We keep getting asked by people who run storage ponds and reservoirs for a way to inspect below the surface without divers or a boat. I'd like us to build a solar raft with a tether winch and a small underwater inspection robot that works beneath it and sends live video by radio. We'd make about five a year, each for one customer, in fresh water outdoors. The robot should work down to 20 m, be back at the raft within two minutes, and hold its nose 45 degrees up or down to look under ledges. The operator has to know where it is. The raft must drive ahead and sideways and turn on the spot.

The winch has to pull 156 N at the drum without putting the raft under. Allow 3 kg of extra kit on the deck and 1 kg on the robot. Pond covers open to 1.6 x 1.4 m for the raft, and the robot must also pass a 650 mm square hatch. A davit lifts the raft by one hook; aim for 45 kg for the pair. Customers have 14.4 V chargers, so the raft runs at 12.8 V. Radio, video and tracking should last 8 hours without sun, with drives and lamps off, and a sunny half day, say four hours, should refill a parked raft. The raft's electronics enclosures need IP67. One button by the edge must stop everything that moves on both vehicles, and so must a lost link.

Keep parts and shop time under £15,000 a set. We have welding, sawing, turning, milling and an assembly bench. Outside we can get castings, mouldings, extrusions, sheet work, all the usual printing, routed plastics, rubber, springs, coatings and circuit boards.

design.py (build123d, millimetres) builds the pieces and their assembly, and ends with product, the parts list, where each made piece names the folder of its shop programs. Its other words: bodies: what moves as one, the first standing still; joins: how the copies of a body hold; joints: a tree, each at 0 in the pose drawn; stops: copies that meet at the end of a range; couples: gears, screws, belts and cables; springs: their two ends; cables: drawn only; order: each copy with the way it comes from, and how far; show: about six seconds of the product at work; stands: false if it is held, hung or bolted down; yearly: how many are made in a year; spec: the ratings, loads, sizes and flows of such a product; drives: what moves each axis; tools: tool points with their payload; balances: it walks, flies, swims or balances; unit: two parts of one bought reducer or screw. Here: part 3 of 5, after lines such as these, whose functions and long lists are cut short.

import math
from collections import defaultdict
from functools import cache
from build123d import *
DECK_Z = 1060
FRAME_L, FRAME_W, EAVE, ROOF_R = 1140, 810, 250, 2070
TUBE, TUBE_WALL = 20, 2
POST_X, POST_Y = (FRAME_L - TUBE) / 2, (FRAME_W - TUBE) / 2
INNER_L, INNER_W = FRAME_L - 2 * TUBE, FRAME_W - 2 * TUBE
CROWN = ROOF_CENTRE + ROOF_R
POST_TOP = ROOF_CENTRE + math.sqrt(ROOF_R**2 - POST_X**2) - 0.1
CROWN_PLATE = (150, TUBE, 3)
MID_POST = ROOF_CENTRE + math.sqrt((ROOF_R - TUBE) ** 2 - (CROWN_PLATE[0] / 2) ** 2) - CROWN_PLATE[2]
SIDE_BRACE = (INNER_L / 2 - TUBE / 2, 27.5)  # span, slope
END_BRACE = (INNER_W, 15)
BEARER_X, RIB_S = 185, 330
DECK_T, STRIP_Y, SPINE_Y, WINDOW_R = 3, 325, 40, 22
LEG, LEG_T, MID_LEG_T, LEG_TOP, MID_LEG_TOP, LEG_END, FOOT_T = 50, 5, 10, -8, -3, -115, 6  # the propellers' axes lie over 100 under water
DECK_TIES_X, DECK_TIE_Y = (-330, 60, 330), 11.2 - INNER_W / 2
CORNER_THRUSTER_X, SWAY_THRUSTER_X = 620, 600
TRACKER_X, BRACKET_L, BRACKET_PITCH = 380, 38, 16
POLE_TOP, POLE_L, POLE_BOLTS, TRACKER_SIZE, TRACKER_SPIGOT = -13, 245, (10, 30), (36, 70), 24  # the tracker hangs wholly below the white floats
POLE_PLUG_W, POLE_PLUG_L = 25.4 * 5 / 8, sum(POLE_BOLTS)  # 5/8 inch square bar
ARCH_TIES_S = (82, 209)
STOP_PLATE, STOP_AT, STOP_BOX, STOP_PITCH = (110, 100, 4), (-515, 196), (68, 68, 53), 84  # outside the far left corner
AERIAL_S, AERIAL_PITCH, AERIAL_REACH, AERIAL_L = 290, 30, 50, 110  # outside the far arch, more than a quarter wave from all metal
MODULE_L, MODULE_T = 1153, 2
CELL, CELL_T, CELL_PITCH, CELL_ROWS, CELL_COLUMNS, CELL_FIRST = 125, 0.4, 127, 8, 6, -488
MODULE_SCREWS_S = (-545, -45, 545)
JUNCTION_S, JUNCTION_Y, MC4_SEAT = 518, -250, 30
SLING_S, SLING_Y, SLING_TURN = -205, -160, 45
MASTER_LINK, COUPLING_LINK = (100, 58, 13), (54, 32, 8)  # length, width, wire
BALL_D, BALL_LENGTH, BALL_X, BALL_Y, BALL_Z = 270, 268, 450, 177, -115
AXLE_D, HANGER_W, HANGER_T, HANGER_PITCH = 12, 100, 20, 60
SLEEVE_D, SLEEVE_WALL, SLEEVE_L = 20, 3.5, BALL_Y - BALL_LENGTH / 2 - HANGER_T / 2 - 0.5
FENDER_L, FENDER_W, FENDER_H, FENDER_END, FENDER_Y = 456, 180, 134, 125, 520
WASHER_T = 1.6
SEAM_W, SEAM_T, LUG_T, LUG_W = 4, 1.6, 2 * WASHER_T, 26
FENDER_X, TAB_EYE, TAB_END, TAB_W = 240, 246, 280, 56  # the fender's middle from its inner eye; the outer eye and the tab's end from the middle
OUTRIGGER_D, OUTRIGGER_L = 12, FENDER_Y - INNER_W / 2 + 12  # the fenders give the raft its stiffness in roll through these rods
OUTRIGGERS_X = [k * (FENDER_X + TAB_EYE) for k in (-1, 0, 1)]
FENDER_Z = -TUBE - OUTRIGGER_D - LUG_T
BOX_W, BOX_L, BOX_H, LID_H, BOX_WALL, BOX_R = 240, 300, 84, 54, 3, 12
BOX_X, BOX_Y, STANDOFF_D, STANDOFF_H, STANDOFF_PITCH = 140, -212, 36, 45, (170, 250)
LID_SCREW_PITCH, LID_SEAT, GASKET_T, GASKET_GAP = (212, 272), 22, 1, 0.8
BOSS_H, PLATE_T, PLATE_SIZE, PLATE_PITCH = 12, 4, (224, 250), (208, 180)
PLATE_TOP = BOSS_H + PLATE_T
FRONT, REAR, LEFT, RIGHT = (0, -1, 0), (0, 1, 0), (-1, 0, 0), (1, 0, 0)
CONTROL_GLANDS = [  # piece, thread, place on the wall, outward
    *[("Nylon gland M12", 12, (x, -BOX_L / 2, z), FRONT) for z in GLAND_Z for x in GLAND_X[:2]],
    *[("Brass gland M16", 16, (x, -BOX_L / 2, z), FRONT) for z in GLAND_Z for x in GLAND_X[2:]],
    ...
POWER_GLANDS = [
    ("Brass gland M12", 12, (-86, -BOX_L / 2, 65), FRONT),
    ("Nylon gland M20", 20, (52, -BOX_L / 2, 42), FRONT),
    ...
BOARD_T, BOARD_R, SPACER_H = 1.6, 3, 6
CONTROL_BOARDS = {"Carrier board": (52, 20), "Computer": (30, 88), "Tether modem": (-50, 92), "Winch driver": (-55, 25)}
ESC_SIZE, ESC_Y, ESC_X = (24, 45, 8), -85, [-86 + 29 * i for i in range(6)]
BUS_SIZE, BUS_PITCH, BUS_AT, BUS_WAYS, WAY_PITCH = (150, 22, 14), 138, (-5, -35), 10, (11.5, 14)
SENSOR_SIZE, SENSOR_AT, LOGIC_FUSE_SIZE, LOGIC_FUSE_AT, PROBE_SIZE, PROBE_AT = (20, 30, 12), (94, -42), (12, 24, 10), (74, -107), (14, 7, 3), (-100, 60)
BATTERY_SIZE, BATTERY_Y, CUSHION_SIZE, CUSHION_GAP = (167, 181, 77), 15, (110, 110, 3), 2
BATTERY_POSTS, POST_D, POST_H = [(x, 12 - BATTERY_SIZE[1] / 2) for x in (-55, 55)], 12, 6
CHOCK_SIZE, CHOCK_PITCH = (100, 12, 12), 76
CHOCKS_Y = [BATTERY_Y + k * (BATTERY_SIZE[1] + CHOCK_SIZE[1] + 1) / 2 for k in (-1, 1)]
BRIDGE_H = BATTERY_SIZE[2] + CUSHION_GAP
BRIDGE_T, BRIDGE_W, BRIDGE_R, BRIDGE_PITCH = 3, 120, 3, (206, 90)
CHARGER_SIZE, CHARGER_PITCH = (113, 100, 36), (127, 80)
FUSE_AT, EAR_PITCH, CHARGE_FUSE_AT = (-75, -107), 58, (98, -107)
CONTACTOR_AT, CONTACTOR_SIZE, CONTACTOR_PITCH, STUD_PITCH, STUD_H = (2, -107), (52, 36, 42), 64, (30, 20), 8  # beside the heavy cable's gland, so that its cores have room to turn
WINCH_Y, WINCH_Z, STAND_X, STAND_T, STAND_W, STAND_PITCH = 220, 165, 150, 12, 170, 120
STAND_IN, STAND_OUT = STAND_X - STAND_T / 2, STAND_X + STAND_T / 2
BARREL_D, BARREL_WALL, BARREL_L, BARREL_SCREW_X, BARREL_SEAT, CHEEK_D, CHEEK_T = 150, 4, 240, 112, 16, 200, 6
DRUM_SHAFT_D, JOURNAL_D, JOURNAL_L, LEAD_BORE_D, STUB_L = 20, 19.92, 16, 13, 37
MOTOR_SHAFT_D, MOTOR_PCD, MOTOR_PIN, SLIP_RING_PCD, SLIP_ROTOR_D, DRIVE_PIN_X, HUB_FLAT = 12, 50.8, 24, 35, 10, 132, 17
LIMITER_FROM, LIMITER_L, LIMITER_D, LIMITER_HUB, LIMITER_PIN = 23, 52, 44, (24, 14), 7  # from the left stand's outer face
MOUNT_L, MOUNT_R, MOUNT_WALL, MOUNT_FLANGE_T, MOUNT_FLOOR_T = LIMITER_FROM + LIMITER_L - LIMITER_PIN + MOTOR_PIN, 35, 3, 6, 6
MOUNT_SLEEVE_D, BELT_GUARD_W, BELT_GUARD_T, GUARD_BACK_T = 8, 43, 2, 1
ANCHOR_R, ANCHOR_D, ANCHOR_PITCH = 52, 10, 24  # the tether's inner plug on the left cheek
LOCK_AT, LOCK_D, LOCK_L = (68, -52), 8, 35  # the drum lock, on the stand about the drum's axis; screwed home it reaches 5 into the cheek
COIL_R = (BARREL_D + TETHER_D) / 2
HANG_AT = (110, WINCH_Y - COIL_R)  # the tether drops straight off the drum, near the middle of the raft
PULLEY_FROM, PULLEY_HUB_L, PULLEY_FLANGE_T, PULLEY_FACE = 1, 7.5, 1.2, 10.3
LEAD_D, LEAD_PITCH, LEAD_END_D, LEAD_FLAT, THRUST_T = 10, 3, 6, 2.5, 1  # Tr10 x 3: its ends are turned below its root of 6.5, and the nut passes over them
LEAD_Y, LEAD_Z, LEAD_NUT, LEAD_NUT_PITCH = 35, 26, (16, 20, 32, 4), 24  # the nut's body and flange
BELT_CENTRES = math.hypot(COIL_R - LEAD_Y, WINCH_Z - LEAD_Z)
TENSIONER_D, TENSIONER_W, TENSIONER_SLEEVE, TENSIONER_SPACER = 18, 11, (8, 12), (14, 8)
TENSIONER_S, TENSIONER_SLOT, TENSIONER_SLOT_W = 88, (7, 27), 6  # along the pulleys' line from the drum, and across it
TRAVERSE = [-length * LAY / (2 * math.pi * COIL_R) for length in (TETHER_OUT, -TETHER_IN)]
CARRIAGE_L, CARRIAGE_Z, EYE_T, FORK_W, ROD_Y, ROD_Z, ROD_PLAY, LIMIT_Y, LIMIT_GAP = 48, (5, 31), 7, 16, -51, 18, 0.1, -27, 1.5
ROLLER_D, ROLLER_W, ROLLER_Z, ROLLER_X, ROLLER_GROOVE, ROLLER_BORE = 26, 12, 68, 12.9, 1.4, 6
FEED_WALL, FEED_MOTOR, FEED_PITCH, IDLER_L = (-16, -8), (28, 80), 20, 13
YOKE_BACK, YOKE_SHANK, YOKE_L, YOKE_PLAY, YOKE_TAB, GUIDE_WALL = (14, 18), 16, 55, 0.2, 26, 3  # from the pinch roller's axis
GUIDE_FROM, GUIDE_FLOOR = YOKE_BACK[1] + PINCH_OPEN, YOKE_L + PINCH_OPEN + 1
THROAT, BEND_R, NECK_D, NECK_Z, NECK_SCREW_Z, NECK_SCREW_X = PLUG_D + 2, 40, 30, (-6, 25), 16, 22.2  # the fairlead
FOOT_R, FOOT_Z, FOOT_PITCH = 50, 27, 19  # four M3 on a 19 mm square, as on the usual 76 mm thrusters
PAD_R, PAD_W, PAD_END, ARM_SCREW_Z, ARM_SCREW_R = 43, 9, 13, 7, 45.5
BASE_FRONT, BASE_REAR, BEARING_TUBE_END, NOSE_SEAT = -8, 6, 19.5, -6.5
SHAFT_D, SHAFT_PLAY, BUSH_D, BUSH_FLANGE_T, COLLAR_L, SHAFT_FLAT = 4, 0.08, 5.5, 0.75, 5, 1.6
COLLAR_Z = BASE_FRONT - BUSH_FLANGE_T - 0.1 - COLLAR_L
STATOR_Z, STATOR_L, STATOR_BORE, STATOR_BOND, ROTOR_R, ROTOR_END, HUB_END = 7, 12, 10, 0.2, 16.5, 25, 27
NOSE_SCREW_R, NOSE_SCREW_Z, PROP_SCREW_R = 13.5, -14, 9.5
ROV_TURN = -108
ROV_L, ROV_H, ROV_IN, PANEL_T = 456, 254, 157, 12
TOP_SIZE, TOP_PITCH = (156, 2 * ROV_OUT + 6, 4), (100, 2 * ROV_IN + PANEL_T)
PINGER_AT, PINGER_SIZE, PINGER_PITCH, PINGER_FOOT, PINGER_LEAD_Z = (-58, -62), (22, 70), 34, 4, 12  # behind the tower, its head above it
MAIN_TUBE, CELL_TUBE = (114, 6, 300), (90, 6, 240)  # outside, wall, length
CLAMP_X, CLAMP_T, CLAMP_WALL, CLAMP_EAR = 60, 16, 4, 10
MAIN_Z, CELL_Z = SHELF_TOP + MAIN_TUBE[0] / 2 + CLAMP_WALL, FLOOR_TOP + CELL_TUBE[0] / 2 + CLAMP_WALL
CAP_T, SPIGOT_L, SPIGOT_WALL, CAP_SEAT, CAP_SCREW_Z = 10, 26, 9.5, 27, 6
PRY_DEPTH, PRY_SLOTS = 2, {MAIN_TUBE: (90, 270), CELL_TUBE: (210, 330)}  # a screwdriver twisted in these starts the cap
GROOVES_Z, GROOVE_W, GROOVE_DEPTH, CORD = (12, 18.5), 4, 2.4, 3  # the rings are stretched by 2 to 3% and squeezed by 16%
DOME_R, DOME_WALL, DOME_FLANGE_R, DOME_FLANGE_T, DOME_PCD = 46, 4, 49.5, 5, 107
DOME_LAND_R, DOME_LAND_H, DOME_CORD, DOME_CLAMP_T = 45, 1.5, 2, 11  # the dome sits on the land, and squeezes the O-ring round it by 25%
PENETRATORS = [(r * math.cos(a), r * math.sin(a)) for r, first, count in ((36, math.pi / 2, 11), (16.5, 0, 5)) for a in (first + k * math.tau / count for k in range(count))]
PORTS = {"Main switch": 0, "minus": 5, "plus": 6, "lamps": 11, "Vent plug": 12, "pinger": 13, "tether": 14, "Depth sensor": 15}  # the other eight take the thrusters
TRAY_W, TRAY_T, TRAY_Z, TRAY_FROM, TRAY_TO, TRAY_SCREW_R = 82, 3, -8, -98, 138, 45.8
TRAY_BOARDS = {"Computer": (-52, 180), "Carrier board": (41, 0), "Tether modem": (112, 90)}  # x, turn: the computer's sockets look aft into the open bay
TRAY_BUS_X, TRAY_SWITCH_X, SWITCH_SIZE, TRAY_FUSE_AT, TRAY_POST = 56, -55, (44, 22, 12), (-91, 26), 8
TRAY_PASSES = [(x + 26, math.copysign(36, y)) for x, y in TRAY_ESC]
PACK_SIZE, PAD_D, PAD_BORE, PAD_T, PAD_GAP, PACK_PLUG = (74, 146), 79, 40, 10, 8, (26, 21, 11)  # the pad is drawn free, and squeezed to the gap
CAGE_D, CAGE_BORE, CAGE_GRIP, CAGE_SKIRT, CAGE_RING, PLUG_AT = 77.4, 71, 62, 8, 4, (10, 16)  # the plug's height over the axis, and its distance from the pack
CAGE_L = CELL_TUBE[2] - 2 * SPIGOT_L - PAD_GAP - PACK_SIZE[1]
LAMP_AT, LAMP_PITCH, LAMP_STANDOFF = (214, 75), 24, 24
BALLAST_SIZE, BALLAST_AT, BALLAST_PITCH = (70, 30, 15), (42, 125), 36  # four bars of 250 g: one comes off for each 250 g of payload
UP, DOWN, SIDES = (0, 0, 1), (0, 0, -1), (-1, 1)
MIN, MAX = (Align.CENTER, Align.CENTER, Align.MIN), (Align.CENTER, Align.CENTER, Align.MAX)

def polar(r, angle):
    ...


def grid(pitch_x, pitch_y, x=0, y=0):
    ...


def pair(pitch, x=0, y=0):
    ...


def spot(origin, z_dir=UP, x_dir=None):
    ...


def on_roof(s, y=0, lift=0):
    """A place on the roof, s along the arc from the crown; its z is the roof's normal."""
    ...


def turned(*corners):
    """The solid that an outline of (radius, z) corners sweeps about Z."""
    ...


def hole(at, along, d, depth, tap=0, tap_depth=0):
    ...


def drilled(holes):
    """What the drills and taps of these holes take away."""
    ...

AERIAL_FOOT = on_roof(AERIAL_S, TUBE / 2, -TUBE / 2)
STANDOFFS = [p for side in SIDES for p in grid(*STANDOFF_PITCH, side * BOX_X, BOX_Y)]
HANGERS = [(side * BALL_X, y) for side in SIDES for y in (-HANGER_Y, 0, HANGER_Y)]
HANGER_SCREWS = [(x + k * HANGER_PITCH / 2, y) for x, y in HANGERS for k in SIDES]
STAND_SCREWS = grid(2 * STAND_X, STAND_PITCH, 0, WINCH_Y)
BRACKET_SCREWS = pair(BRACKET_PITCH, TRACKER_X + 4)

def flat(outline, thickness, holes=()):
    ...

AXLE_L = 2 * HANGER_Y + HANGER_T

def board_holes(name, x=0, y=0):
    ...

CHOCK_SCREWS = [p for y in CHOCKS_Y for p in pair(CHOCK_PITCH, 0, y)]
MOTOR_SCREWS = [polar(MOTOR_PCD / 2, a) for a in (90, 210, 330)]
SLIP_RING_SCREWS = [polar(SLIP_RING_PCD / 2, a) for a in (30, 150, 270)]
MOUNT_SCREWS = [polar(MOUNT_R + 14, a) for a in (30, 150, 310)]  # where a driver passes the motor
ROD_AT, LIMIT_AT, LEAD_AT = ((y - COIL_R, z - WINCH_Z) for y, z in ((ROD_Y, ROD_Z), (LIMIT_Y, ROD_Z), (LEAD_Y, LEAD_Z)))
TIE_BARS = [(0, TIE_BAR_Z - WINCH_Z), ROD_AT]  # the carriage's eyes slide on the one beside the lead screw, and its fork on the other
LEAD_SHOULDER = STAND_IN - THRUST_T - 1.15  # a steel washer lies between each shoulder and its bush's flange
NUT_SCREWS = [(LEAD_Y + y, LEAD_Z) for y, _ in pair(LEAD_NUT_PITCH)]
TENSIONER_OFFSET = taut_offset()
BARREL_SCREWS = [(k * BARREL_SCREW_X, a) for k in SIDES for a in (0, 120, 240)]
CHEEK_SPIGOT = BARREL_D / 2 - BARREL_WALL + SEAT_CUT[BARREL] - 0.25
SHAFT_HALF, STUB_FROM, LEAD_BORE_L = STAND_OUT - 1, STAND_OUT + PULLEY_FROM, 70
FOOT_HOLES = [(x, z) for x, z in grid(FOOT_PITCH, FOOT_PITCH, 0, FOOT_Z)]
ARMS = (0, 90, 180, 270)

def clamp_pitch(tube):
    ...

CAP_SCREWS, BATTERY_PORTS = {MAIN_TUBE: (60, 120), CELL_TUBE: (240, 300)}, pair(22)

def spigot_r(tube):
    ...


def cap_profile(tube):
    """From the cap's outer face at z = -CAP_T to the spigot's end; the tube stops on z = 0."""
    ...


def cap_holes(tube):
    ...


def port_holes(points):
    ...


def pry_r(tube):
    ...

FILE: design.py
def end_cap(tube, holes, open_end=False):
    s, land = spigot_r(tube), -CAP_T - DOME_LAND_H
    floor = [(s - SPIGOT_WALL, land), (DOME_LAND_R, land), (DOME_LAND_R, -CAP_T)] if open_end else [(s - SPIGOT_WALL, 0), (0, 0), (0, -CAP_T)]
    with BuildPart() as part:
        add(turned(*cap_profile(tube), (s - SPIGOT_WALL, SPIGOT_L), *floor))
        for z in GROOVES_Z:
            add(turned((s - GROOVE_DEPTH, z), (s + 1, z), (s + 1, z + GROOVE_W), (s - GROOVE_DEPTH, z + GROOVE_W)), mode=Mode.SUBTRACT)
        with Locations([Rot(0, 0, a) * Pos(pry_r(tube), 0) for a in PRY_SLOTS[tube]]):
            Box(10, tube[0], PRY_DEPTH, align=(Align.MIN, Align.CENTER, Align.MAX), mode=Mode.SUBTRACT)
        add(drilled(holes), mode=Mode.SUBTRACT)
    return part.part


DOME_SCREWS = [polar(DOME_PCD / 2, a) for a in range(0, 360, 60)]
REAR_CAP_HOLES = cap_holes(MAIN_TUBE) + port_holes(PENETRATORS) + [hole((*p, SPIGOT_L), DOWN, 2.5, 8, 3, 6) for p in pair(2 * TRAY_SCREW_R)]
DOME_RING_HOLES = cap_holes(MAIN_TUBE) + [hole((*p, -CAP_T), UP, 2.5, 7.5, 3, 6) for p in DOME_SCREWS]
BATTERY_CAP_HOLES = cap_holes(CELL_TUBE) + port_holes(BATTERY_PORTS)


def make_rear_cap():
    return end_cap(MAIN_TUBE, REAR_CAP_HOLES)


def make_dome_ring():
    return end_cap(MAIN_TUBE, DOME_RING_HOLES, open_end=True)


def make_battery_cap():
    return end_cap(CELL_TUBE, BATTERY_CAP_HOLES)


def o_ring(seat_r, cord=CORD):
    """As it lies, a little stretched, round its seat."""
    with BuildPart() as part:
        Torus(seat_r + cord / 2, cord / 2)
    return part.part


DOME_CLAMP_PROFILE = [(DOME_FLANGE_R + 0.7, 0), (DOME_FLANGE_R + 0.2, 0.5), (DOME_FLANGE_R + 0.2, DOME_LAND_H + DOME_FLANGE_T), (DOME_R + 0.5, DOME_LAND_H + DOME_FLANGE_T), (DOME_R + 0.5, DOME_CLAMP_T)]
DOME_CLAMP_HOLES = [hole((*p, DOME_CLAMP_T), DOWN, 3.4, DOME_CLAMP_T + 1) for p in DOME_SCREWS]


def make_dome_clamp():
    """It is screwed down metal to metal, so that only the O-ring's push reaches the acrylic."""
    with BuildPart() as part:
        add(turned(*DOME_CLAMP_PROFILE, (MAIN_TUBE[0] / 2, DOME_CLAMP_T), (MAIN_TUBE[0] / 2, 0)))
        add(drilled(DOME_CLAMP_HOLES), mode=Mode.SUBTRACT)
    return part.part

def make_dome():
    with BuildPart() as part:
        Cylinder(DOME_FLANGE_R, DOME_FLANGE_T, align=MIN)
        with Locations((0, 0, DOME_FLANGE_T)):
            Sphere(DOME_R, arc_size1=0, align=MIN)
            Sphere(DOME_R - DOME_WALL, arc_size1=0, align=MIN, mode=Mode.SUBTRACT)
        Cylinder(DOME_R - DOME_WALL, DOME_FLANGE_T, align=MIN, mode=Mode.SUBTRACT)
    return part.part


def penetrator(bore, height=20):
    """M10 x 1.5, with its O-ring in the head, which lies on z = 0."""
    with BuildPart() as part:
        add(turned((0, -CAP_T - 2), (4.3, -CAP_T - 2), (5, -CAP_T - 1.3), (5, 0), (7, 0), (7, height - 2), (5.5, height), (0, height)))
        with BuildSketch():
            RegularPolygon(8, 6, major_radius=False)
        extrude(amount=6)
        if bore:
            Cylinder(bore / 2, 60, mode=Mode.SUBTRACT)
    return part.part


def clamp_half(tube, cradle):
    """About the tube's axis, which is Z; the cradle lies below, the saddle above, with a gap that the screws draw shut."""
    r, pitch = tube[0] / 2, clamp_pitch(tube)
    with BuildPart() as part:
        with BuildSketch():
            if cradle:
                with Locations((0, -(r + CLAMP_WALL + 0.5) / 2)):
                    Rectangle(pitch + CLAMP_EAR + 2, r + CLAMP_WALL - 0.5)
            else:
                Circle(r + CLAMP_WALL)
                Rectangle(pitch + CLAMP_EAR + 2, 2 * CLAMP_EAR)
                with Locations((0, 0.5 - r)):
                    Rectangle(3 * r, 2 * r, mode=Mode.SUBTRACT)
            Circle(r, mode=Mode.SUBTRACT)
        extrude(amount=CLAMP_T / 2, both=True)
        for x, _ in pair(pitch):
            if cradle:
                add(drilled([hole((x, -0.5, 0), FRONT, 3.3, 18), hole((x, -r - CLAMP_WALL, 0), REAR, 3.3, 18)]), mode=Mode.SUBTRACT)
            else:
                add(drilled([hole((x, CLAMP_EAR, 0), FRONT, 4.5, CLAMP_EAR)]), mode=Mode.SUBTRACT)
    return part.part


def make_main_cradle():
    return clamp_half(MAIN_TUBE, True)


def make_main_saddle():
    return clamp_half(MAIN_TUBE, False)


def make_battery_cradle():
    return clamp_half(CELL_TUBE, True)


def make_battery_saddle():
    return clamp_half(CELL_TUBE, False)


TRAY_REAR = SPIGOT_L - MAIN_TUBE[2] / 2
TRAY_TOP = TRAY_Z + TRAY_T
CAMERA_PITCH, CAMERA_Z, CAMERA_POST, TRAY_RAIL_TO = 28, 8, 6, 120


def tray_board(name):
    x, turn = TRAY_BOARDS[name]
    return Pos(x, 0, TRAY_TOP + TRAY_POST) * Rot(0, 0, turn)


def make_tray():
    """About the main tube's axis, which is X: a ring on the rear cap, a shelf, and the camera's wall with a ring that the dome ring steadies."""
    steady = spigot_r(MAIN_TUBE) - SPIGOT_WALL - 0.4
    with BuildPart() as part:
        with BuildSketch(Plane.YZ.offset(TRAY_REAR)):
            Circle(TRAY_SCREW_R + 4.2)
            Circle(TRAY_SCREW_R - 4.2, mode=Mode.SUBTRACT)
        extrude(amount=3)
        add(spot((TRAY_TO - 3, 0, 0), (1, 0, 0)) * turned((steady - 4, 0), (steady, 0), (steady, 3.5), (steady - 2, 6), (steady - 4, 6)))
        with Locations(((TRAY_FROM + TRAY_TO) / 2, 0, TRAY_Z)):
            Box(TRAY_TO - TRAY_FROM, TRAY_W, TRAY_T, align=MIN)
        with Locations([((TRAY_REAR + TRAY_RAIL_TO) / 2, k * (TRAY_W / 2 + 2), TRAY_Z - 3) for k in SIDES]):
            Box(TRAY_RAIL_TO - TRAY_REAR, 5, 7.5, align=MIN)
        with BuildSketch(Plane.YZ.offset(TRAY_TO)):
            with Locations((0, CAMERA_Z)):
                RectangleRounded(44, 2 * (CAMERA_Z - TRAY_Z), 3)
                Circle(5, mode=Mode.SUBTRACT)
        extrude(amount=-3)
        with Locations([spot((TRAY_TO + CAMERA_POST, y, CAMERA_Z), (1, 0, 0)) for y, _ in pair(CAMERA_PITCH)]):
            Cylinder(3, CAMERA_POST + 1, align=MAX)
            Cylinder(1.15, CAMERA_POST + 3, align=MAX, mode=Mode.SUBTRACT)
        with Locations([tray_board(name) * Pos(*p) for name in TRAY_BOARDS for p in board_holes(name)]):
            Cylinder(3, TRAY_POST + 1, align=MAX)
            Cylinder(1.15, TRAY_POST + 2, align=MAX, mode=Mode.SUBTRACT)
        with Locations([(x, y, TRAY_Z) for x, y in pair(BUS_PITCH, TRAY_BUS_X) + pair(EAR_PITCH, TRAY_SWITCH_X)]):
            Cylinder(4.5, TRAY_T + TRAY_POST - 1.5, align=MIN)
            Cylinder(1.65, TRAY_T + TRAY_POST, align=MIN, mode=Mode.SUBTRACT)
        with Locations([(x, y, TRAY_Z) for x, y in TRAY_PASSES]):
            Cylinder(2.25, 2 * TRAY_T, mode=Mode.SUBTRACT)
        with Locations([spot((TRAY_REAR, y, 0), (1, 0, 0)) for y, _ in pair(2 * TRAY_SCREW_R)]):
            Cylinder(1.7, 6, mode=Mode.SUBTRACT)
    return part.part


def make_camera():
    with BuildPart() as part:
        with BuildSketch():
            RectangleRounded(36, 30, 2)
            with Locations(pair(CAMERA_PITCH)):
                Circle(1.6, mode=Mode.SUBTRACT)
        extrude(amount=BOARD_T)
        Box(16, 16, 10, align=MIN)
        Cylinder(7, 30, align=MIN)
    return part.part


def make_battery_pack():
    with BuildPart() as part:
        Cylinder(PACK_SIZE[0] / 2, PACK_SIZE[1])
        fillet(part.edges().filter_by(GeomType.CIRCLE), 3)
    return part.part


def pad_outline():
    with BuildSketch() as pad:
        Circle(PAD_D / 2)
        Circle(PAD_BORE / 2, mode=Mode.SUBTRACT)
    return pad.sketch


def make_pack_pad():
    """It centres the pack's front end, and presses the pack and its cage against the rear cap."""
    return flat(pad_outline(), PAD_T)


def make_pack_cage():
    """The pack's rear face lies on z = 0. The cage keeps the room in which the leads are coiled, and carries the plug; fingers hook behind its ring to draw the pack."""
    r, (height, stand_off), (length, width, thickness) = CAGE_D / 2, PLUG_AT, PACK_PLUG
    seat = PACK_SIZE[0] / 2 + 0.2
    with BuildPart() as part:
        add(turned((seat, -CAGE_SKIRT), (r - 0.5, -CAGE_SKIRT), (r, 1 - CAGE_SKIRT), (r, CAGE_L), (CAGE_GRIP / 2, CAGE_L), (CAGE_GRIP / 2, CAGE_L - CAGE_RING), (CAGE_BORE / 2, CAGE_L - CAGE_RING),
                   (CAGE_BORE / 2, CAGE_RING), (CAGE_GRIP / 2 + 2, 2), (CAGE_GRIP / 2 + 2, 0), (seat, 0)))
        with Locations((0, 0, CAGE_L / 2 - 1)):  # four windows
            Box(CAGE_D, 44, CAGE_L - 2 * CAGE_RING - 3, mode=Mode.SUBTRACT)
            Box(44, CAGE_D, CAGE_L - 2 * CAGE_RING - 3, mode=Mode.SUBTRACT)
        with Locations((-length / 4, 0, 0)):  # a bar, and on it a sleeve for the pack's half of the plug
            Box(length / 2, CAGE_BORE, 3, align=MIN)
            with Locations((0, height)):
                Box(length / 2, width + 5, stand_off + thickness / 2 + 2, align=MIN)
        with Locations((0, height, stand_off)):
            Box(2 * length, width - 0.1, thickness - 0.1, mode=Mode.SUBTRACT)
    return part.part


def make_pack_plug():
    with BuildPart() as part:
        Box(*PACK_PLUG)
        chamfer(part.edges().filter_by(Axis.X).group_by(Axis.Y)[-1], 2.5)
    return part.part


def make_lamp():
    """Its foot lies on z = 0 and it shines along +x."""
    with BuildPart() as part:
        Box(12, LAMP_PITCH + 10, 10, align=MIN)
        add(spot((0, 0, LAMP_STANDOFF), (1, 0, 0)) * turned((0, -42), (6, -42), (6, -32), (13, -30), (16, -24), (16, 8), (18.5, 10), (18.5, 26), (15, 26), (14, 23), (0, 23)))
        with Locations([(0, y) for y, _ in pair(LAMP_PITCH)]):
            Cylinder(1.5, 7, align=MIN, mode=Mode.SUBTRACT)
    return part.part


BALLAST_HOLES = [hole((x, 0, -BALLAST_SIZE[2] / 2), UP, 3.3, BALLAST_SIZE[2] + 1, 4, 11) for x, _ in pair(BALLAST_PITCH)]


def make_ballast():
    with BuildPart() as part:
        Box(*BALLAST_SIZE)
        add(drilled(BALLAST_HOLES), mode=Mode.SUBTRACT)
    return part.part


# ---------------------------------------------------------------- standard parts
HEADS = {"ISO4762": {3: (5.5, 3), 4: (7, 4), 5: (8.5, 5), 6: (10, 6)}, "ISO7380": {3: (5.7, 1.65), 4: (7.6, 2.2), 5: (9.5, 2.75), 6: (10.5, 3.3)}, "TAPPING": {2.9: (5.5, 2.4), 4.2: (8, 3.5), 4.8: (9.1, 4)}}


@cache
def screw(kind, d, length):
    across, high = HEADS[kind][d]
    crown = {"ISO4762": (0.9, 0.9), "ISO7380": (0.2, 0.55), "TAPPING": (0.55, 0.65)}[kind]
    point = (0.1 * d, 0.8 * d) if kind == "TAPPING" else (0.38 * d, 0.12 * d)
    with BuildPart() as part:
        add(turned((0, -length), (point[0], -length), (d / 2, point[1] - length), (d / 2, 0), (across / 2, 0), (across / 2, crown[0] * high), (crown[1] * across / 2, high), (0, high)))
        with BuildSketch(Plane.XY.offset(high)):
            RegularPolygon(0.3 * d, 6, major_radius=False)
        extrude(amount=-0.55 * high, mode=Mode.SUBTRACT)
    return part.part


def countersunk_screw(d, length):
    with BuildPart() as part:
        add(turned((0, -length), (0.4 * d, -length), (d / 2, 0.1 * d - length), (d / 2, -0.62 * d), (1.12 * d, 0), (0, 0)))
        with BuildSketch():
            RegularPolygon(0.31 * d, 6, major_radius=False)
        extrude(amount=-0.4 * d, mode=Mode.SUBTRACT)
    return part.part


def make_wing_nut():
    with BuildPart() as part:
        add(turned((0, 0), (5, 0), (4, 6.5), (0, 6.5)))
        with BuildSketch(Plane.XZ):
            Polygon((3.5, 2), (12.5, 9), (12.5, 11.5), (11, 13), (8, 13), (3.5, 6.5), align=None)
            mirror(about=Plane.YZ)
        extrude(amount=1, both=True)
        Cylinder(2.5, 6.5, align=MIN, mode=Mode.SUBTRACT)
    return part.part


def set_screw(d, length):
    return turned((0, -length), (0.38 * d, -length), (d / 2, 0.12 * d - length), (d / 2, 0), (0.25 * d, 0), (0.25 * d, -1.1), (0, -1.1))


def ring(outside, bore, low, high):
    return turned((bore / 2, low), (outside / 2, low), (outside / 2, high), (bore / 2, high))


SCREWS = {
    **{f"Screw M{d}x{length}": ("ISO4762", d, length) for d, lengths in {3: (6, 8, 10, 12, 16), 4: (8, 10, 16, 30), 5: (8, 30, 35, 45), 6: (16, 20, 25, 55)}.items() for length in lengths},
    **{f"Button screw M{d}x{length}": ("ISO7380", d, length) for d, lengths in {3: (5, 8), 4: (20,), 5: (40,), 6: (16, 20)}.items() for length in lengths},
    **{f"Tapping screw {d}x{length}": ("TAPPING", d, length) for d, lengths in {2.9: (9.5, 13), 4.2: (13, 16, 22, 25), 4.8: (13,)}.items() for length in lengths},
}

# ================================================================ where each copy goes, and in which order
AT, BODIES, JOINS, JOINTS, DRIVES, THRUSTERS, THRUST = defaultdict(list), defaultdict(list, raft=[]), [], [], [], {}, {}
RAFT = Pos(0, 0, DECK_Z)
ROV = Pos(*HANG_AT, 0) * Rot(0, 0, ROV_TURN)


def xyz(v):
    return [round(c, 4) for c in Vector(v)]


def point(at, *p):
    return (at * Pos(Vector(*p))).position


def towards(at, way):
    return point(at, way) - at.position


def last(name, back=0):
    return f"{name}-{len(AT[name]) - back}"


def put(name, places, way=UP, travel=30, body="raft", **more):
    """Adds copies of a piece and gives the steps that bring them in; way is in the piece's own axes."""
    ways = defaultdict(list)
    for at in places if isinstance(places, list) else [places]:
        AT[name].append(at)
        BODIES[body].append(last(name))
        ways[tuple(xyz(towards(at, way)))].append(last(name))
    return [{"put": copies, **(more or {"from": list(w), "travel": travel})} for w, copies in ways.items()]


def together(*steps):
    """The parts of one bought unit go in at once."""
    return [{**steps[0][0], "put": [c for s in steps for step in s for c in step["put"]]}]


def fasten(name, places, body="raft"):
    return put(name, places, UP, SCREWS[name][2] + 1, body)


def group(name, steps, way, travel, path=None):
    return [{"group": name, "steps": steps}, {"put": ["@" + name], **({"path": path} if path else {"from": xyz(way), "travel": travel})}]


def join(how, one, *others):
    JOINS.extend([one, other, how] for other in others)


def over(at, points, z=0):
    return [at * Pos(x, y, z) for x, y in points]


def under(at, points, z=0):
    return [at * spot((x, y, z), DOWN) for x, y in points]


def thruster(name, mount, foot, foot_way, flow, hand, body, screw_name, grip):
    """One thruster with its foot on a mount, and the four screws through that mount. Its machine screws take threadlocker."""
    foot_way, flow = Vector(foot_way), Vector(flow).normalized()
    at = THRUSTERS[name] = mount * spot(Vector(foot) - foot_way * FOOT_R - flow * FOOT_Z, flow, foot_way.cross(flow))
    THRUST[name] = towards(at, UP) * hand  # the way it pushes when it turns forward
    motor = put("Motor base", at, body=body)
    for seat in (Pos(0, 0, BEARING_TUBE_END), spot((0, 0, BASE_FRONT), DOWN)):
        motor += put("Thruster bush", at * seat, UP, 7, body)
        join("press", last("Thruster bush"), last("Motor base"))  # sold oversize for an H7 seat, drawn as fitted, and shut in by rotor and collar
    motor += put("Stator", at, UP, 15, body) + put("Rotor", at, UP, 38, name)
    join("glue", last("Stator"), last("Motor base"))  # epoxy, set on a mandrel through the bushes, which centres it
    motor += put("Right propeller" if hand > 0 else "Left propeller", at, UP, 20, name) + fasten("Button screw M3x5", over(at, pair(2 * PROP_SCREW_R), HUB_END), name)
    motor += put("Shaft collar", at * Pos(0, 0, COLLAR_Z), DOWN, 8, name) + put("Set screw M3x3", at * spot((SHAFT_FLAT + 3, 0, COLLAR_Z + COLLAR_L / 2), (1, 0, 0)), UP, 5, name)
    motor += put("Nose cone", at, DOWN, 10, body) + fasten("Tapping screw 2.9x13", under(at, pair(2 * NOSE_SCREW_R), NOSE_SCREW_Z), body)
    steps = put("Nozzle", at, body=body) + put("Insert M3", [at * spot((x, FOOT_R, z), REAR) for x, z in FOOT_HOLES], UP, 7, body)
    join("press", last("Nozzle"), *[last("Insert M3", i) for i in range(4)])  # knurled inserts, melted in
    steps += group(name + " motor", motor, towards(at, DOWN), 32)
    steps += fasten("Tapping screw 2.9x9.5", [at * Rot(0, 0, a) * spot((ARM_SCREW_R, 0, ARM_SCREW_Z), (1, 0, 0)) for a in ARMS], body)
    JOINTS.append({"name": name, "type": "hinge", "on": body, "moves": name, "at": xyz(at.position), "axis": xyz(towards(at, UP))})
    DRIVES.append({"joint": name, "by": [last("Stator"), last("Rotor")], "rated": 0.3, "peak": 0.5, "speed": 18000})
    return group(name + " unit", steps, towards(at, FRONT), 30) + fasten(screw_name, [at * spot((x, FOOT_R + grip, z), REAR) for x, z in FOOT_HOLES], body)


BRACE_Z = (SIDE_BRACE[0] * polar(1, SIDE_BRACE[1])[1] + TUBE) / polar(2, SIDE_BRACE[1])[0] + 0.05
STOP = RAFT * spot((STOP_AT[0], FRAME_W / 2, STOP_AT[1]), REAR, (1, 0, 0))
ENDS, FLANKS = {-1: "left", 1: "right"}, {-1: "near", 1: "far"}


def weld_frame():
    """TIG welded, filler 5356."""
    across = lambda x, z: RAFT * Pos(x, 0, z) * Rot(0, 0, 90)
    steps = put("Deck", RAFT * Pos(0, 0, -DECK_T))
    steps += put("Cross tube", [across(x * BEARER_X, -DECK_T - TUBE / 2) for x in SIDES], DOWN)
    rails, end_rails, posts, arches = {}, {}, {}, {}
    for y in SIDES:
        steps += put("Side rail", RAFT * Pos(0, y * POST_Y, -TUBE / 2), (0, y, 0))
        rails[y] = last("Side rail")
        join("weld", rails[y], "Deck-1", "Cross tube-1", "Cross tube-2")
    join("weld", "Deck-1", "Cross tube-1", "Cross tube-2")
    for x in SIDES:
        steps += put("Cross tube", across(x * POST_X, -TUBE / 2), (0, -x, 0))
        end_rails[x] = last("Cross tube")
        join("weld", end_rails[x], "Deck-1")
        for y in SIDES:
            steps += put("Corner post", RAFT * spot((x * POST_X, y * POST_Y, (POST_TOP - TUBE) / 2), (-x, 0, 0), UP), DOWN)
            posts[x, y] = last("Corner post")
            join("weld", posts[x, y], rails[y], end_rails[x])
        c, s = polar(1, END_BRACE[1])
        steps += put("End brace", RAFT * spot((x * POST_X, 0, (EAVE - TUBE) / 2), (0, s, c), (0, -c, s)), (0, x, 0))
        steps += put("Cross tube", across(x * POST_X, EAVE - TUBE / 2 - 0.2), (0, -x, 0))
        for tube in (last("End brace"), last("Cross tube")):
            join("weld", tube, posts[x, -1], posts[x, 1])
    c, s = polar(1, SIDE_BRACE[1])
    for y in SIDES:
        steps += put("Mid post", RAFT * spot((0, y * POST_Y, MID_POST / 2), (0, y, 0), UP))
        join("weld", last("Mid post"), rails[y])
        for x in SIDES:
            steps += put("Side brace", RAFT * spot((x * POST_X / 2, y * POST_Y, BRACE_Z), (x * s, 0, c), (-x * c, 0, s)), (0, -x * y, 0))
            join("weld", last("Side brace"), posts[x, y], last("Mid post"))
        steps += put("Crown plate", RAFT * Pos(0, y * POST_Y, MID_POST + CROWN_PLATE[2] / 2)) + put("Arch", RAFT * Pos(0, y * POST_Y, 0))
        join("weld", last("Crown plate"), last("Mid post"))
        join("weld", last("Arch"), posts[-1, y], posts[1, y], last("Crown plate"))
        steps += put("Outrigger", [RAFT * spot((x, y * (INNER_W + OUTRIGGER_L) / 2, -TUBE - OUTRIGGER_D / 2), (0, y, 0), (-y, 0, 0)) for x in OUTRIGGERS_X], FRONT)
        join("weld", rails[y], *[last("Outrigger", i) for i in range(len(OUTRIGGERS_X))])
    steps += put("Stop plate", STOP)
    join("weld", "Stop plate-1", posts[-1, 1], last("Arch"))
    for x in SIDES:
        steps += put("Cross tube", RAFT * on_roof(x * RIB_S, 0, -TUBE / 2 - 0.05) * Rot(0, 0, 90))
        join("weld", last("Cross tube"), "Arch-1", "Arch-2")
        outward = RAFT * Rot(0, 0, 90 - 90 * x)
        for y in SIDES:
            corner = Pos(x * (FRAME_L / 2 + LEG_T), y * (FRAME_W / 2 + LEG_T), LEG_END) * Rot(0, 0, math.degrees(math.atan2(-y, -x)) - 45)
            steps += put("Corner leg", RAFT * corner, (-1, -1, 0)) + put("Corner foot", outward * Pos(CORNER_THRUSTER_X, x * y * (FRAME_W / 2 + LEG_T - LEG / 2), LEG_END - FOOT_T), DOWN)
            join("weld", last("Corner leg"), posts[x, y], rails[y], end_rails[x], last("Corner foot"))
        steps += put("Mid leg", outward * Pos(FRAME_L / 2 + MID_LEG_T / 2, 0, LEG_END), (1, 0, 0)) + put("Mid foot", outward * Pos(SWAY_THRUSTER_X, 0, LEG_END - FOOT_T), DOWN)
        join("weld", last("Mid leg"), end_rails[x], last("Mid foot"))
    return steps, end_rails


def fit_raft_thrusters():
    """Four push along the raft and steer it; two push it sideways."""
    steps, z = [], LEG_END - FOOT_T
    for x in SIDES:
        for y in SIDES:
            steps += thruster(f"{FLANKS[y]} {ENDS[x]} propeller", RAFT, (x * CORNER_THRUSTER_X, y * (FRAME_W / 2 + LEG_T - LEG / 2), z), UP, (-x, 0, 0), y, "raft", "Screw M3x10", FOOT_T)
        steps += thruster(f"{ENDS[x]} sway propeller", RAFT, (x * SWAY_THRUSTER_X, 0, z), UP, REAR, x, "raft", "Screw M3x10", FOOT_T)
    return steps


def fit_ball_floats():
    steps = put("Float hanger", [RAFT * spot((x, y + HANGER_T / 2, BALL_Z), FRONT, (1, 0, 0)) for x, y in HANGERS], FRONT) + fasten("Screw M6x20", over(RAFT, HANGER_SCREWS))
    for x in SIDES:
        axle = RAFT * spot((x * BALL_X, 0, BALL_Z), REAR, UP)
        steps += put("Ball float", [axle * Pos(0, 0, y * BALL_Y) for y in SIDES], LEFT, 150)
        steps += put("Axle sleeve", [axle * Pos(0, 0, y * BALL_Y + k * (BALL_LENGTH + SLEEVE_L + 0.5) / 2) for y in SIDES for k in SIDES], LEFT, 150)
        steps += put("Float axle", axle, UP, AXLE_L + 5)
        ends = [axle * spot((0, 0, y * AXLE_L / 2), (0, 0, y)) for y in SIDES]
        steps += put("Axle washer", ends, UP, 5) + fasten("Screw M6x16", [at * Pos(0, 0, 1.5) for at in ends])
    return steps


def fit_fenders():
    steps = []
    for y in SIDES:
        row = RAFT * Pos(0, y * FENDER_Y, FENDER_Z)
        steps += put("Wide washer", under(row, pair(2 * OUTRIGGERS_X[2]), LUG_T), UP, 5)
        for x in (1, -1):
            at = row * Pos(x * FENDER_X, 0) * Rot(0, 90 - 90 * x, 0)
            steps += together(put("Fender", at, (0, y, 0), 130), put("Fender tab", at))
        eyes = [row * spot((x, 0, -LUG_T / 2 if x else -LUG_T), DOWN) for x in OUTRIGGERS_X]
        steps += put("Wide washer", eyes, UP, 5) + fasten("Button screw M6x20", [at * Pos(0, 0, WASHER_T) for at in eyes])  # with threadlocker
    return steps


DRUM = RAFT * spot((0, WINCH_Y, WINCH_Z), (1, 0, 0), UP)
CHEEKS = [DRUM * turn * Pos(0, 0, BARREL_L / 2) for turn in (Rot(180, 0, 0), Rot(0, 0, 0))]
STANDS = {x: RAFT * spot((x * STAND_X - STAND_T / 2, WINCH_Y, WINCH_Z), (1, 0, 0), REAR) for x in SIDES}
CARRIAGE = RAFT * Pos(*HANG_AT, 0)
LEAD_SCREW = RAFT * spot((0, HANG_AT[1] + LEAD_Y, LEAD_Z), RIGHT, (0, LEAD_AT[1], -LEAD_AT[0]))
LIMITS = {x: CARRIAGE * spot((travel + x * (CARRIAGE_L / 2 + HEADS["TAPPING"][4.2][1] + LIMIT_GAP), LIMIT_Y, ROD_Z), (x, 0, 0)) for x, travel in zip(SIDES, TRAVERSE)}
ROLLERS = {x: CARRIAGE * spot((x * ROLLER_X, 0, ROLLER_Z), REAR, UP) for x in SIDES}
FEED = ROLLERS[1] * Pos(0, 0, FEED_WALL[0])
YOKE = CARRIAGE * Pos(-ROLLER_X, 0, ROLLER_Z)


def build_drum():
    radial = lambda r, side: [DRUM * spot((*polar(r, a), z), (*polar(1, a), 0)) for z, a in BARREL_SCREWS if z * side > 0]
    steps = put("Drum barrel", DRUM, body="drum")
    for x, at in zip(SIDES, CHEEKS):
        cheek = put("Drum cheek", at, body="drum") + put("Insert M4", radial(CHEEK_SPIGOT - 0.1, x), UP, 9, "drum")
        join("press", last("Drum cheek"), *[last("Insert M4", i) for i in range(3)])  # knurled inserts, melted in
        steps += group(ENDS[x] + " cheek", cheek, towards(at, UP), 20) + put("Countersunk screw M4x12", radial(BARREL_D / 2 - 0.22, x), UP, 13, "drum")
    steps += put("Drum shaft", DRUM, UP, 2 * SHAFT_HALF + STUB_L, "drum")
    head, tail = (DRUM * spot((k * HUB_FLAT, 0, -DRIVE_PIN_X), (k, 0, 0)) for k in (1, -1))  # one bolt through hub and shaft carries the torque
    steps += fasten("Screw M5x45", head, "drum") + put("Lock nut M5", tail, UP, 14, "drum") + put("Tether coil", DRUM, body="drum", in_place="wound")
    join("linked", "Tether coil-1", "Drum barrel-1")  # wound on, with its end led through the cheek to the coupling
    anchor = CHEEKS[0] * Pos(ANCHOR_R - 4, 0, CHEEK_T)
    steps += put("Tether coupling", anchor * spot((0, 0, ANCHOR_D / 2), REAR, UP), (1, 0, 0), 12, "drum") + put("Anchor clamp", anchor, UP, 14, "drum")
    join("clamp", "Tether coupling-1", "Anchor clamp-1")
    return steps + fasten("Tapping screw 4.2x13", over(anchor, pair(ANCHOR_PITCH), 1), "drum")


def build_carriage():
    """The feed roller always draws the tether off the drum with 10 N, so that the turns lie tight however slack it is below."""
    side = lambda x, y, z, more=0: CARRIAGE * spot((x * (CARRIAGE_L / 2 + more), y, z), (x, 0, 0), REAR)
    steps = put("Carriage", CARRIAGE, body="carriage") + fasten("Tapping screw 4.2x13", [side(x, LIMIT_Y, ROD_Z) for x in SIDES], "carriage")  # the limit switches sense these heads
    steps += put("Pinch spring", YOKE * spot((-GUIDE_FLOOR, 0, 0), RIGHT), UP, GUIDE_FLOOR - GUIDE_FROM + 2, "carriage") + put("Pinch yoke", YOKE, body="yoke", path=[[YOKE_L - GUIDE_FROM + 0.5, 0, 0], [0, 0, 30]])
    steps += together(put("Feed motor", FEED, DOWN, 25, "carriage"), put("Feed motor shaft", FEED, body="feed"))
    steps += put("Screw M3x10", over(FEED, pair(FEED_PITCH), FEED_WALL[1] - FEED_WALL[0] - 3), UP, COIL_R, "carriage") + put("Feed roller", ROLLERS[1], UP, ROLLER_W + 1, "feed")
    join("press", "Feed roller-1", "Feed motor shaft-1")  # on the shaft's flat
    steps += put("Pinch roller", ROLLERS[-1], (1, 0, 0), ROLLER_D, "pinch") + put("Roller sleeve", ROLLERS[-1], DOWN, IDLER_L + 1, "yoke")
    steps += fasten("Tapping screw 4.2x25", under(ROLLERS[-1], [(0, 0)], -IDLER_L / 2), "yoke")
    steps += together(put("Lead nut", side(-1, LEAD_Y, LEAD_Z), UP, 70, "carriage"), put("Lead screw", LEAD_SCREW, body="lead screw"))
    steps += put("Thrust washer", [LEAD_SCREW * spot((0, 0, x * LEAD_SHOULDER), (0, 0, x)) for x in SIDES], UP, 40, "lead screw")
    return steps + fasten("Tapping screw 2.9x13", [side(-1, *p, LEAD_NUT[3]) for p in NUT_SCREWS], "carriage")


def fit_tensioner(belt):
    """It is pushed along its slot against the belt's back until the free run gives 2 mm under 2 N, and bolted tight."""
    at, (_, spacer), (_, sleeve) = belt * Pos(TENSIONER_S, TENSIONER_OFFSET, -PULLEY_FROM), TENSIONER_SPACER, TENSIONER_SLEEVE
    steps = put("Tensioner spacer", at, UP, 22) + put("Tensioner sleeve", at * Pos(0, 0, spacer), UP, 14) + put("Tensioner", at * Pos(0, 0, spacer + sleeve / 2), UP, 14, "tensioner")
    steps += fasten("Button screw M5x40", at * Pos(0, 0, spacer + sleeve))
    return steps + put("Wide washer M5", under(at, [(0, 0)], -STAND_T), UP, 9) + put("Lock nut M5", under(at, [(0, 0)], -STAND_T - 1.2), UP, 8)


def fit_winch():
    sides = {}
    for x in SIDES:
        sides[x] = put("Winch stand", STANDS[x])
        for name, axis in (("Drum bush", DRUM), ("Lead screw bush", LEAD_SCREW)):
            sides[x] += put(name, axis * spot((0, 0, x * STAND_IN), (0, 0, -x)), UP, 12)
            join("press", last(name), last("Winch stand"))  # sold oversize for its seat, drawn as fitted, and shut in by a hub or shoulder
        sides[x] += put("Limit switch", LIMITS[x], UP, 30) + put("Switch nut", RAFT * spot((x * STAND_OUT, HANG_AT[1] + LIMIT_Y, ROD_Z), (x, 0, 0)), UP, 35)
    bars = [RAFT * spot((0, WINCH_Y + y, WINCH_Z + z), (1, 0, 0)) for y, z in TIE_BARS]
    steps = sides[1] + put("Tie bar", bars, DOWN) + group("carriage", build_carriage(), LEFT, 2 * STAND_OUT) + group("drum", build_drum(), LEFT, 30) + group("left stand", sides[-1], LEFT, 70)
    ends = [bar * spot((0, 0, x * STAND_OUT), (0, 0, x)) for bar in bars for x in SIDES]
    steps += put("Wide washer", ends, UP, 5) + fasten("Screw M6x25", [at * Pos(0, 0, WASHER_T) for at in ends])
    steps += put("Guard back", STANDS[-1] * Pos(0, 0, -GUARD_BACK_T), DOWN, STUB_L + 2)
    belt = RAFT * spot((-STUB_FROM, WINCH_Y, WINCH_Z), LEFT, (0, *LEAD_AT))
    for name, at, r, body in (("Drum pulley", belt, MOTOR_SHAFT_D / 2 - 0.02, "drum"), ("Screw pulley", belt * Pos(BELT_CENTRES, 0), LEAD_FLAT, "lead screw")):
        steps += put(name, at, UP, STUB_L + 2, body) + put("Set screw M4x6", at * spot((0, r + 6, PULLEY_HUB_L / 2), REAR), UP, 8, body)
    steps += put("Belt", belt * Pos(0, 0, PULLEY_HUB_L + PULLEY_FLANGE_T + PULLEY_FACE / 2), in_place="wound") + fit_tensioner(belt)
    limiter = DRUM * Pos(0, 0, -STAND_OUT - LIMITER_FROM - LIMITER_L / 2)  # its halves turn as one until it slips
    pin = lambda k: put("Limiter pin", limiter * spot((-LIMITER_HUB[0] / 2, 0, k * (LIMITER_L / 2 - LIMITER_PIN)), (1, 0, 0)), UP, 50, "drum")
    steps += put("Torque limiter", limiter, DOWN, 20, "drum") + pin(1)
    motor = STANDS[-1] * Pos(0, 0, -MOUNT_L)
    drive = put("Motor mount", STANDS[-1]) + together(put("Winch motor", motor, DOWN, 36), put("Winch motor shaft", DRUM * Pos(0, 0, -STAND_OUT - MOUNT_L), body="drum"))
    drive += put("Mount sleeve", over(motor, MOTOR_SCREWS), UP, MOUNT_L) + put("Washer M6", over(motor, MOTOR_SCREWS, MOUNT_FLOOR_T), UP, MOUNT_L)
    drive += fasten("Button screw M6x16", over(motor, MOTOR_SCREWS, MOUNT_FLOOR_T + WASHER_T))
    steps += group("winch drive", drive, LEFT, LIMITER_FROM + LIMITER_L + 5) + put("Tapping screw 4.2x16", under(STANDS[-1], MOUNT_SCREWS, -MOUNT_FLANGE_T), UP, 2 * MOUNT_L) + pin(-1)
    join("press", "Torque limiter-1", "Limiter pin-1", "Limiter pin-2")  # spring pins, drawn as fitted
    slip = STANDS[1] * Pos(0, 0, STAND_T)
    steps += put("Slip ring sleeve", slip, UP, 12, "drum") + together(put("Slip ring", slip, UP, 15), put("Slip ring rotor", slip, body="drum"))
    join("press", "Slip ring sleeve-1", "Slip ring rotor-1", "Drum shaft-1")
    steps += fasten("Tapping screw 2.9x9.5", over(slip, SLIP_RING_SCREWS, 2.5))
    steps += put("Drum lock", STANDS[1] * Pos(*LOCK_AT, LOCK_L), UP, LOCK_L + 5)
    steps = group("winch", steps, UP, 350) + fasten("Screw M6x20", under(RAFT, STAND_SCREWS, -DECK_T))
    return steps + put("Fairlead", CARRIAGE, DOWN, 40, "carriage") + put("Tapping screw 4.2x13", CARRIAGE * spot((NECK_SCREW_X, 0, NECK_SCREW_Z), RIGHT), UP, 50, "carriage")


POLE = RAFT * Pos(TRACKER_X, 0, POLE_TOP)
POLE_TIES = (100, 200)

def fit_tracker():
    """Before the raft is set down, the bolt with the wing nut is drawn, and the pole swings up on the other."""
    far_side = lambda drop: POLE * spot((0, TUBE / 2, -drop), REAR, (1, 0, 0))
    near_side = lambda drop, more: POLE * spot((0, -TUBE / 2 - more, -drop), FRONT, (1, 0, 0))
    foot = POLE_L - TRACKER_SPIGOT / 2
    steps = put("Tracker pole", POLE * spot((0, 0, -POLE_L / 2), LEFT, UP)) + put("Pole plug", POLE * spot((0, 0, -POLE_PLUG_L / 2), LEFT, UP), RIGHT, POLE_PLUG_L + 2)
    steps += put("Pole bracket", RAFT * spot((TRACKER_X - BRACKET_L / 2, -TUBE / 2 - LEG_T, -DECK_T), RIGHT, DOWN), FRONT, 50)
    steps += fasten("Screw M5x35", [far_side(drop) for drop in POLE_BOLTS]) + put("Lock nut M5", near_side(POLE_BOLTS[0], LEG_T), UP, 12) + put("Wing nut M5", near_side(POLE_BOLTS[1], LEG_T), UP, 12)
    steps += put("Tracker", POLE * Pos(0, 0, -POLE_L), DOWN) + fasten("Screw M5x30", far_side(foot)) + put("Lock nut M5", near_side(foot, 0), UP, 12)
    steps += put("Cable tie", [POLE * Pos(0, 0, -drop) * Rot(0, 0, -90) for drop in POLE_TIES], in_place="tied")
    join("tie", "Tracker pole-1", *[last("Cable tie", i) for i in range(len(POLE_TIES))])
    return group("tracker", steps, DOWN, 260) + fasten("Screw M5x8", over(RAFT, BRACKET_SCREWS))


BOXES = {x: RAFT * Pos(x * BOX_X, BOX_Y, STANDOFF_H) for x in SIDES}
CONTROL, POWER = BOXES[-1], BOXES[1]
RAFT_BUS = Pos(*BUS_AT, PLATE_TOP) * Rot(0, 0, 180)
UNITS = {"Isolator": ["Isolator", "Isolator knob"], "Charge inlet": ["Charge inlet", "Inlet cap"]}


def fit_glands(box, glands):
    steps = []
    for name, thread, at, out in glands:
        seat = box * spot(at, out, UP)
        steps += put(f"Gland seal M{thread}", seat, UP, 5) + together(*[put(part, seat * Pos(0, 0, GASKET_GAP), UP, 26) for part in UNITS.get(name, [name])])
        steps += put(f"Gland nut M{thread}", seat * spot((0, 0, -BOX_WALL), DOWN), UP, 22 if name in UNITS else 7)
    return steps


def fit_boxes():
    plate = lambda box, name: put(name, box * Pos(0, 0, BOSS_H), UP, BOX_H) + fasten("Screw M4x10", over(box, grid(*PLATE_PITCH), PLATE_TOP))
    control = put("Control box", CONTROL) + plate(CONTROL, "Control plate")
    for name, at in CONTROL_BOARDS.items():
        holes = board_holes(name, *at)
        control += put("Board spacer", over(CONTROL, holes, PLATE_TOP), UP, BOX_H) + put(name, CONTROL * Pos(*at, PLATE_TOP + SPACER_H), UP, BOX_H)
        control += fasten("Screw M3x12", over(CONTROL, holes, PLATE_TOP + SPACER_H + BOARD_T))
    control += put("Speed controller", over(CONTROL, [(x, ESC_Y) for x in ESC_X], PLATE_TOP), UP, BOX_H)
    join("glue", "Control plate-1", *[last("Speed controller", i) for i in range(len(ESC_X))])  # heat-conducting tape
    control += put("Bus bar", CONTROL * RAFT_BUS, UP, BOX_H) + fasten("Screw M4x8", over(CONTROL, pair(BUS_PITCH, *BUS_AT), PLATE_TOP + 3))
    for name, at in (("Current sensor", SENSOR_AT), ("Leak probe", PROBE_AT)):
        control += put(name, CONTROL * Pos(*at, PLATE_TOP), UP, BOX_H)
        join("glue", last(name), "Control plate-1")  # foam tape
    control += fit_glands(CONTROL, CONTROL_GLANDS)

    power = put("Power box", POWER) + plate(POWER, "Power plate") + fit_glands(POWER, POWER_GLANDS)
    bay = POWER * Pos(0, BATTERY_Y, PLATE_TOP)
    lid_of_bay = bay * Pos(0, 0, BRIDGE_H + BRIDGE_T)
    power += put("Battery chock", over(POWER, [(0, y) for y in CHOCKS_Y], PLATE_TOP + CHOCK_SIZE[2] / 2), UP, BOX_H) + fasten("Screw M4x16", over(POWER, CHOCK_SCREWS, PLATE_TOP + CHOCK_SIZE[2]))
    power += put("Battery", bay, UP, BOX_H) + put("Terminal boot", over(bay, BATTERY_POSTS, BATTERY_SIZE[2]))
    join("press", "Battery-1", "Terminal boot-1", "Terminal boot-2")
    for name, at in (("Logic fuse", LOGIC_FUSE_AT), ("Charge fuse", CHARGE_FUSE_AT)):
        power += put(name, POWER * Pos(*at, PLATE_TOP), UP, BOX_H)
        join("glue", last(name), "Power plate-1")  # foam tape
    bridge = put("Battery bridge", bay) + put("Battery cushion", bay * Pos(0, 0, BRIDGE_H - (CUSHION_GAP + CUSHION_SIZE[2]) / 2), DOWN, BRIDGE_H + 5)
    join("glue", "Battery cushion-1", "Battery bridge-1")  # self-adhesive
    power += group("bridge", bridge, UP, BOX_H) + fasten("Screw M4x8", over(bay, grid(*BRIDGE_PITCH), BRIDGE_T))
    power += put("Charge controller", lid_of_bay) + fasten("Screw M3x6", over(lid_of_bay, grid(*CHARGER_PITCH), 3))
    for name, at, pitch in (("Contactor", CONTACTOR_AT, CONTACTOR_PITCH), ("Fuse holder", FUSE_AT, EAR_PITCH)):
        power += put(name, POWER * Pos(*at, PLATE_TOP), UP, BOX_H) + fasten("Screw M4x8", over(POWER, pair(pitch, *at), PLATE_TOP + 3))

    steps = put("Standoff", over(RAFT, STANDOFFS))
    for name, box, inside in (("control box", CONTROL, control), ("power box", POWER, power)):
        inside += put("Lid gasket", box * Pos(0, 0, BOX_H - (GASKET_T - GASKET_GAP) / 2), UP, 60) + put("Box lid", box * Pos(0, 0, BOX_H + GASKET_GAP), UP, 60)
        inside += fasten("Screw M4x30", over(box, grid(*LID_SCREW_PITCH), BOX_H + GASKET_GAP + LID_SEAT))
        steps += group(name, inside, UP, 0, [[0, 40, 0], [0, 0, 300]])
    return steps + fasten("Screw M6x55", under(RAFT, STANDOFFS, -DECK_T))


JUNCTION = RAFT * on_roof(JUNCTION_S, JUNCTION_Y, MODULE_T)
SLING = RAFT * on_roof(SLING_S, SLING_Y, MODULE_T + CELL_T + COUPLING_LINK[2] + MASTER_LINK[2] / 2 - 0.05) * Rot(0, 0, SLING_TURN)
LINK_REACH = (MASTER_LINK[1] - MASTER_LINK[2] + COUPLING_LINK[0] - COUPLING_LINK[1]) / 2
LINK_SPOTS = [(Vector(SLING_S, SLING_Y) + Vector(polar((MASTER_LINK[0] - MASTER_LINK[1]) / 2, end)) + Vector(polar(LINK_REACH, end + a)), end + a) for end in (SLING_TURN, SLING_TURN + 180) for a in (-42, 42)]
LINKS = [RAFT * on_roof(p.X, p.Y, MODULE_T + CELL_T + COUPLING_LINK[1] / 2) * Rot(0, 0, heading) * Rot(90, 0, 0) for p, heading in LINK_SPOTS]
MC4 = [RAFT * spot(at, (polar(1, 29)[0], 0, -polar(1, 29)[1]), REAR) for at in ((279, -371, 223), (290, -347, 230))]
AERIAL = RAFT * Pos(0, POST_Y, 0) * AERIAL_FOOT
BRACE_TIE = RAFT * Pos(-POST_X / 2, -POST_Y, BRACE_Z) * Rot(0, -SIDE_BRACE[1], 0) * spot((200, 0, 0), (1, 0, 0), REAR)
TIES_Y = {-1: (-290, -120, -44, 44, 315), 1: (-310, -290, -80, -44, 44, 315)}


def cell_under(s, y):
    return f"Solar cell-{round((s - CELL_FIRST) / CELL_PITCH) * CELL_COLUMNS + round(y / CELL_PITCH + (CELL_COLUMNS + 1) / 2)}"


def fit_roof(end_rails):
    steps = put("Aerial", AERIAL, REAR) + fasten("Tapping screw 4.2x13", [AERIAL * spot((x, 4, 0), REAR) for x, _ in pair(AERIAL_PITCH)])
    stop = STOP * Pos(0, 0, STOP_PLATE[2])
    steps += together(put("Stop box", stop), put("Stop button", stop * Pos(0, 0, STOP_BOX[2]))) + fasten("Screw M4x8", over(stop, [(0, y) for y, _ in pair(STOP_PITCH)], 3))
    steps += put("Cable tie", [RAFT * on_roof(s, -POST_Y, -TUBE / 2) * spot((0, 0, 0), LEFT, DOWN) for s in ARCH_TIES_S], in_place="tied")
    join("tie", "Arch-1", *[last("Cable tie", i) for i in range(len(ARCH_TIES_S))])
    for x in SIDES:
        steps += put("Cable tie", [RAFT * spot((x * POST_X, y, -TUBE / 2), FRONT, (1, 0, 0)) for y in TIES_Y[x]], in_place="tied")
        join("tie", end_rails[x], *[last("Cable tie", i) for i in range(len(TIES_Y[x]))])
    steps += put("Cable tie", [RAFT * spot((x, DECK_TIE_Y, -TUBE / 2), (1, 0, 0), REAR) for x in DECK_TIES_X], in_place="tied")
    join("tie", "Deck-1", *[last("Cable tie", i) for i in range(len(DECK_TIES_X))])
    steps += put("Cable tie", BRACE_TIE, in_place="tied")
    join("tie", "Side brace-1", last("Cable tie"))
    cells = [RAFT * on_roof(CELL_FIRST + i * CELL_PITCH, (j - (CELL_COLUMNS - 1) / 2) * CELL_PITCH) * Pos(0, 0, -CROWN) for i in range(CELL_ROWS) for j in range(CELL_COLUMNS)]
    steps += together(put("Module laminate", RAFT), put("Solar cell", cells), put("Junction block", JUNCTION))
    join("glue", "Module laminate-1", *[last("Solar cell", i) for i in range(len(cells))])  # laminated by the module's maker
    join("glue", "Junction block-1", "Module laminate-1")
    steps += fasten("Tapping screw 4.8x13", [RAFT * on_roof(s, y * POST_Y, MODULE_T) for s in MODULE_SCREWS_S for y in SIDES])
    steps += put("MC4 coupling", MC4[1], (-1, 0, 0), 40) + put("MC4 coupling", MC4[0], (-1, 0, 0), 40)
    steps += together(put("Master link", SLING), put("Coupling link", LINKS), put("Rope ferrule", [at * spot((COUPLING_LINK[0] / 2, 0, 0), RIGHT) for at in LINKS]))
    join("linked", "Master link-1", *[last("Coupling link", i) for i in range(len(LINKS))])
    for i, (p, _) in enumerate(LINK_SPOTS[:3], 1):
        join("rests", f"Coupling link-{i}", cell_under(p.X, p.Y))
    return steps


MAIN, CELLS = (ROV * spot((0, 0, z), (1, 0, 0), REAR) for z in (MAIN_Z, CELL_Z))
TRAY = ROV * Pos(0, 0, MAIN_Z)
TRAY_BUS, TRAY_SWITCH = (spot((x, 0, TRAY_Z), DOWN, (1, 0, 0)) for x in (TRAY_BUS_X, TRAY_SWITCH_X))
TRAY_FUSE, TRAY_PROBE = spot((*TRAY_FUSE_AT, TRAY_Z), DOWN, (1, 0, 0)), spot((TRAY_REAR + 3, 0, -TRAY_SCREW_R), (1, 0, 0), REAR)
PAD_X = CELL_TUBE[2] / 2 - SPIGOT_L
PACK_REAR = CAGE_L - PAD_X
TOWER = ROV * Pos(0, 0, ROV_H + TOP_SIZE[2])
PINGER = TOWER * Pos(*PINGER_AT)
FITTINGS = {i: name for name, i in PORTS.items() if name[0].isupper()}


def cap_seat(axis, tube, end):
    return axis * Rot(0, 90 + 90 * end, 0) * Pos(0, 0, -tube[2] / 2)


def sealed_cap(name, at, ring_name):
    return put(name, at, body="robot") + put(ring_name, [at * Pos(0, 0, z + GROOVE_W / 2) for z in GROOVES_Z], UP, 20, "robot")
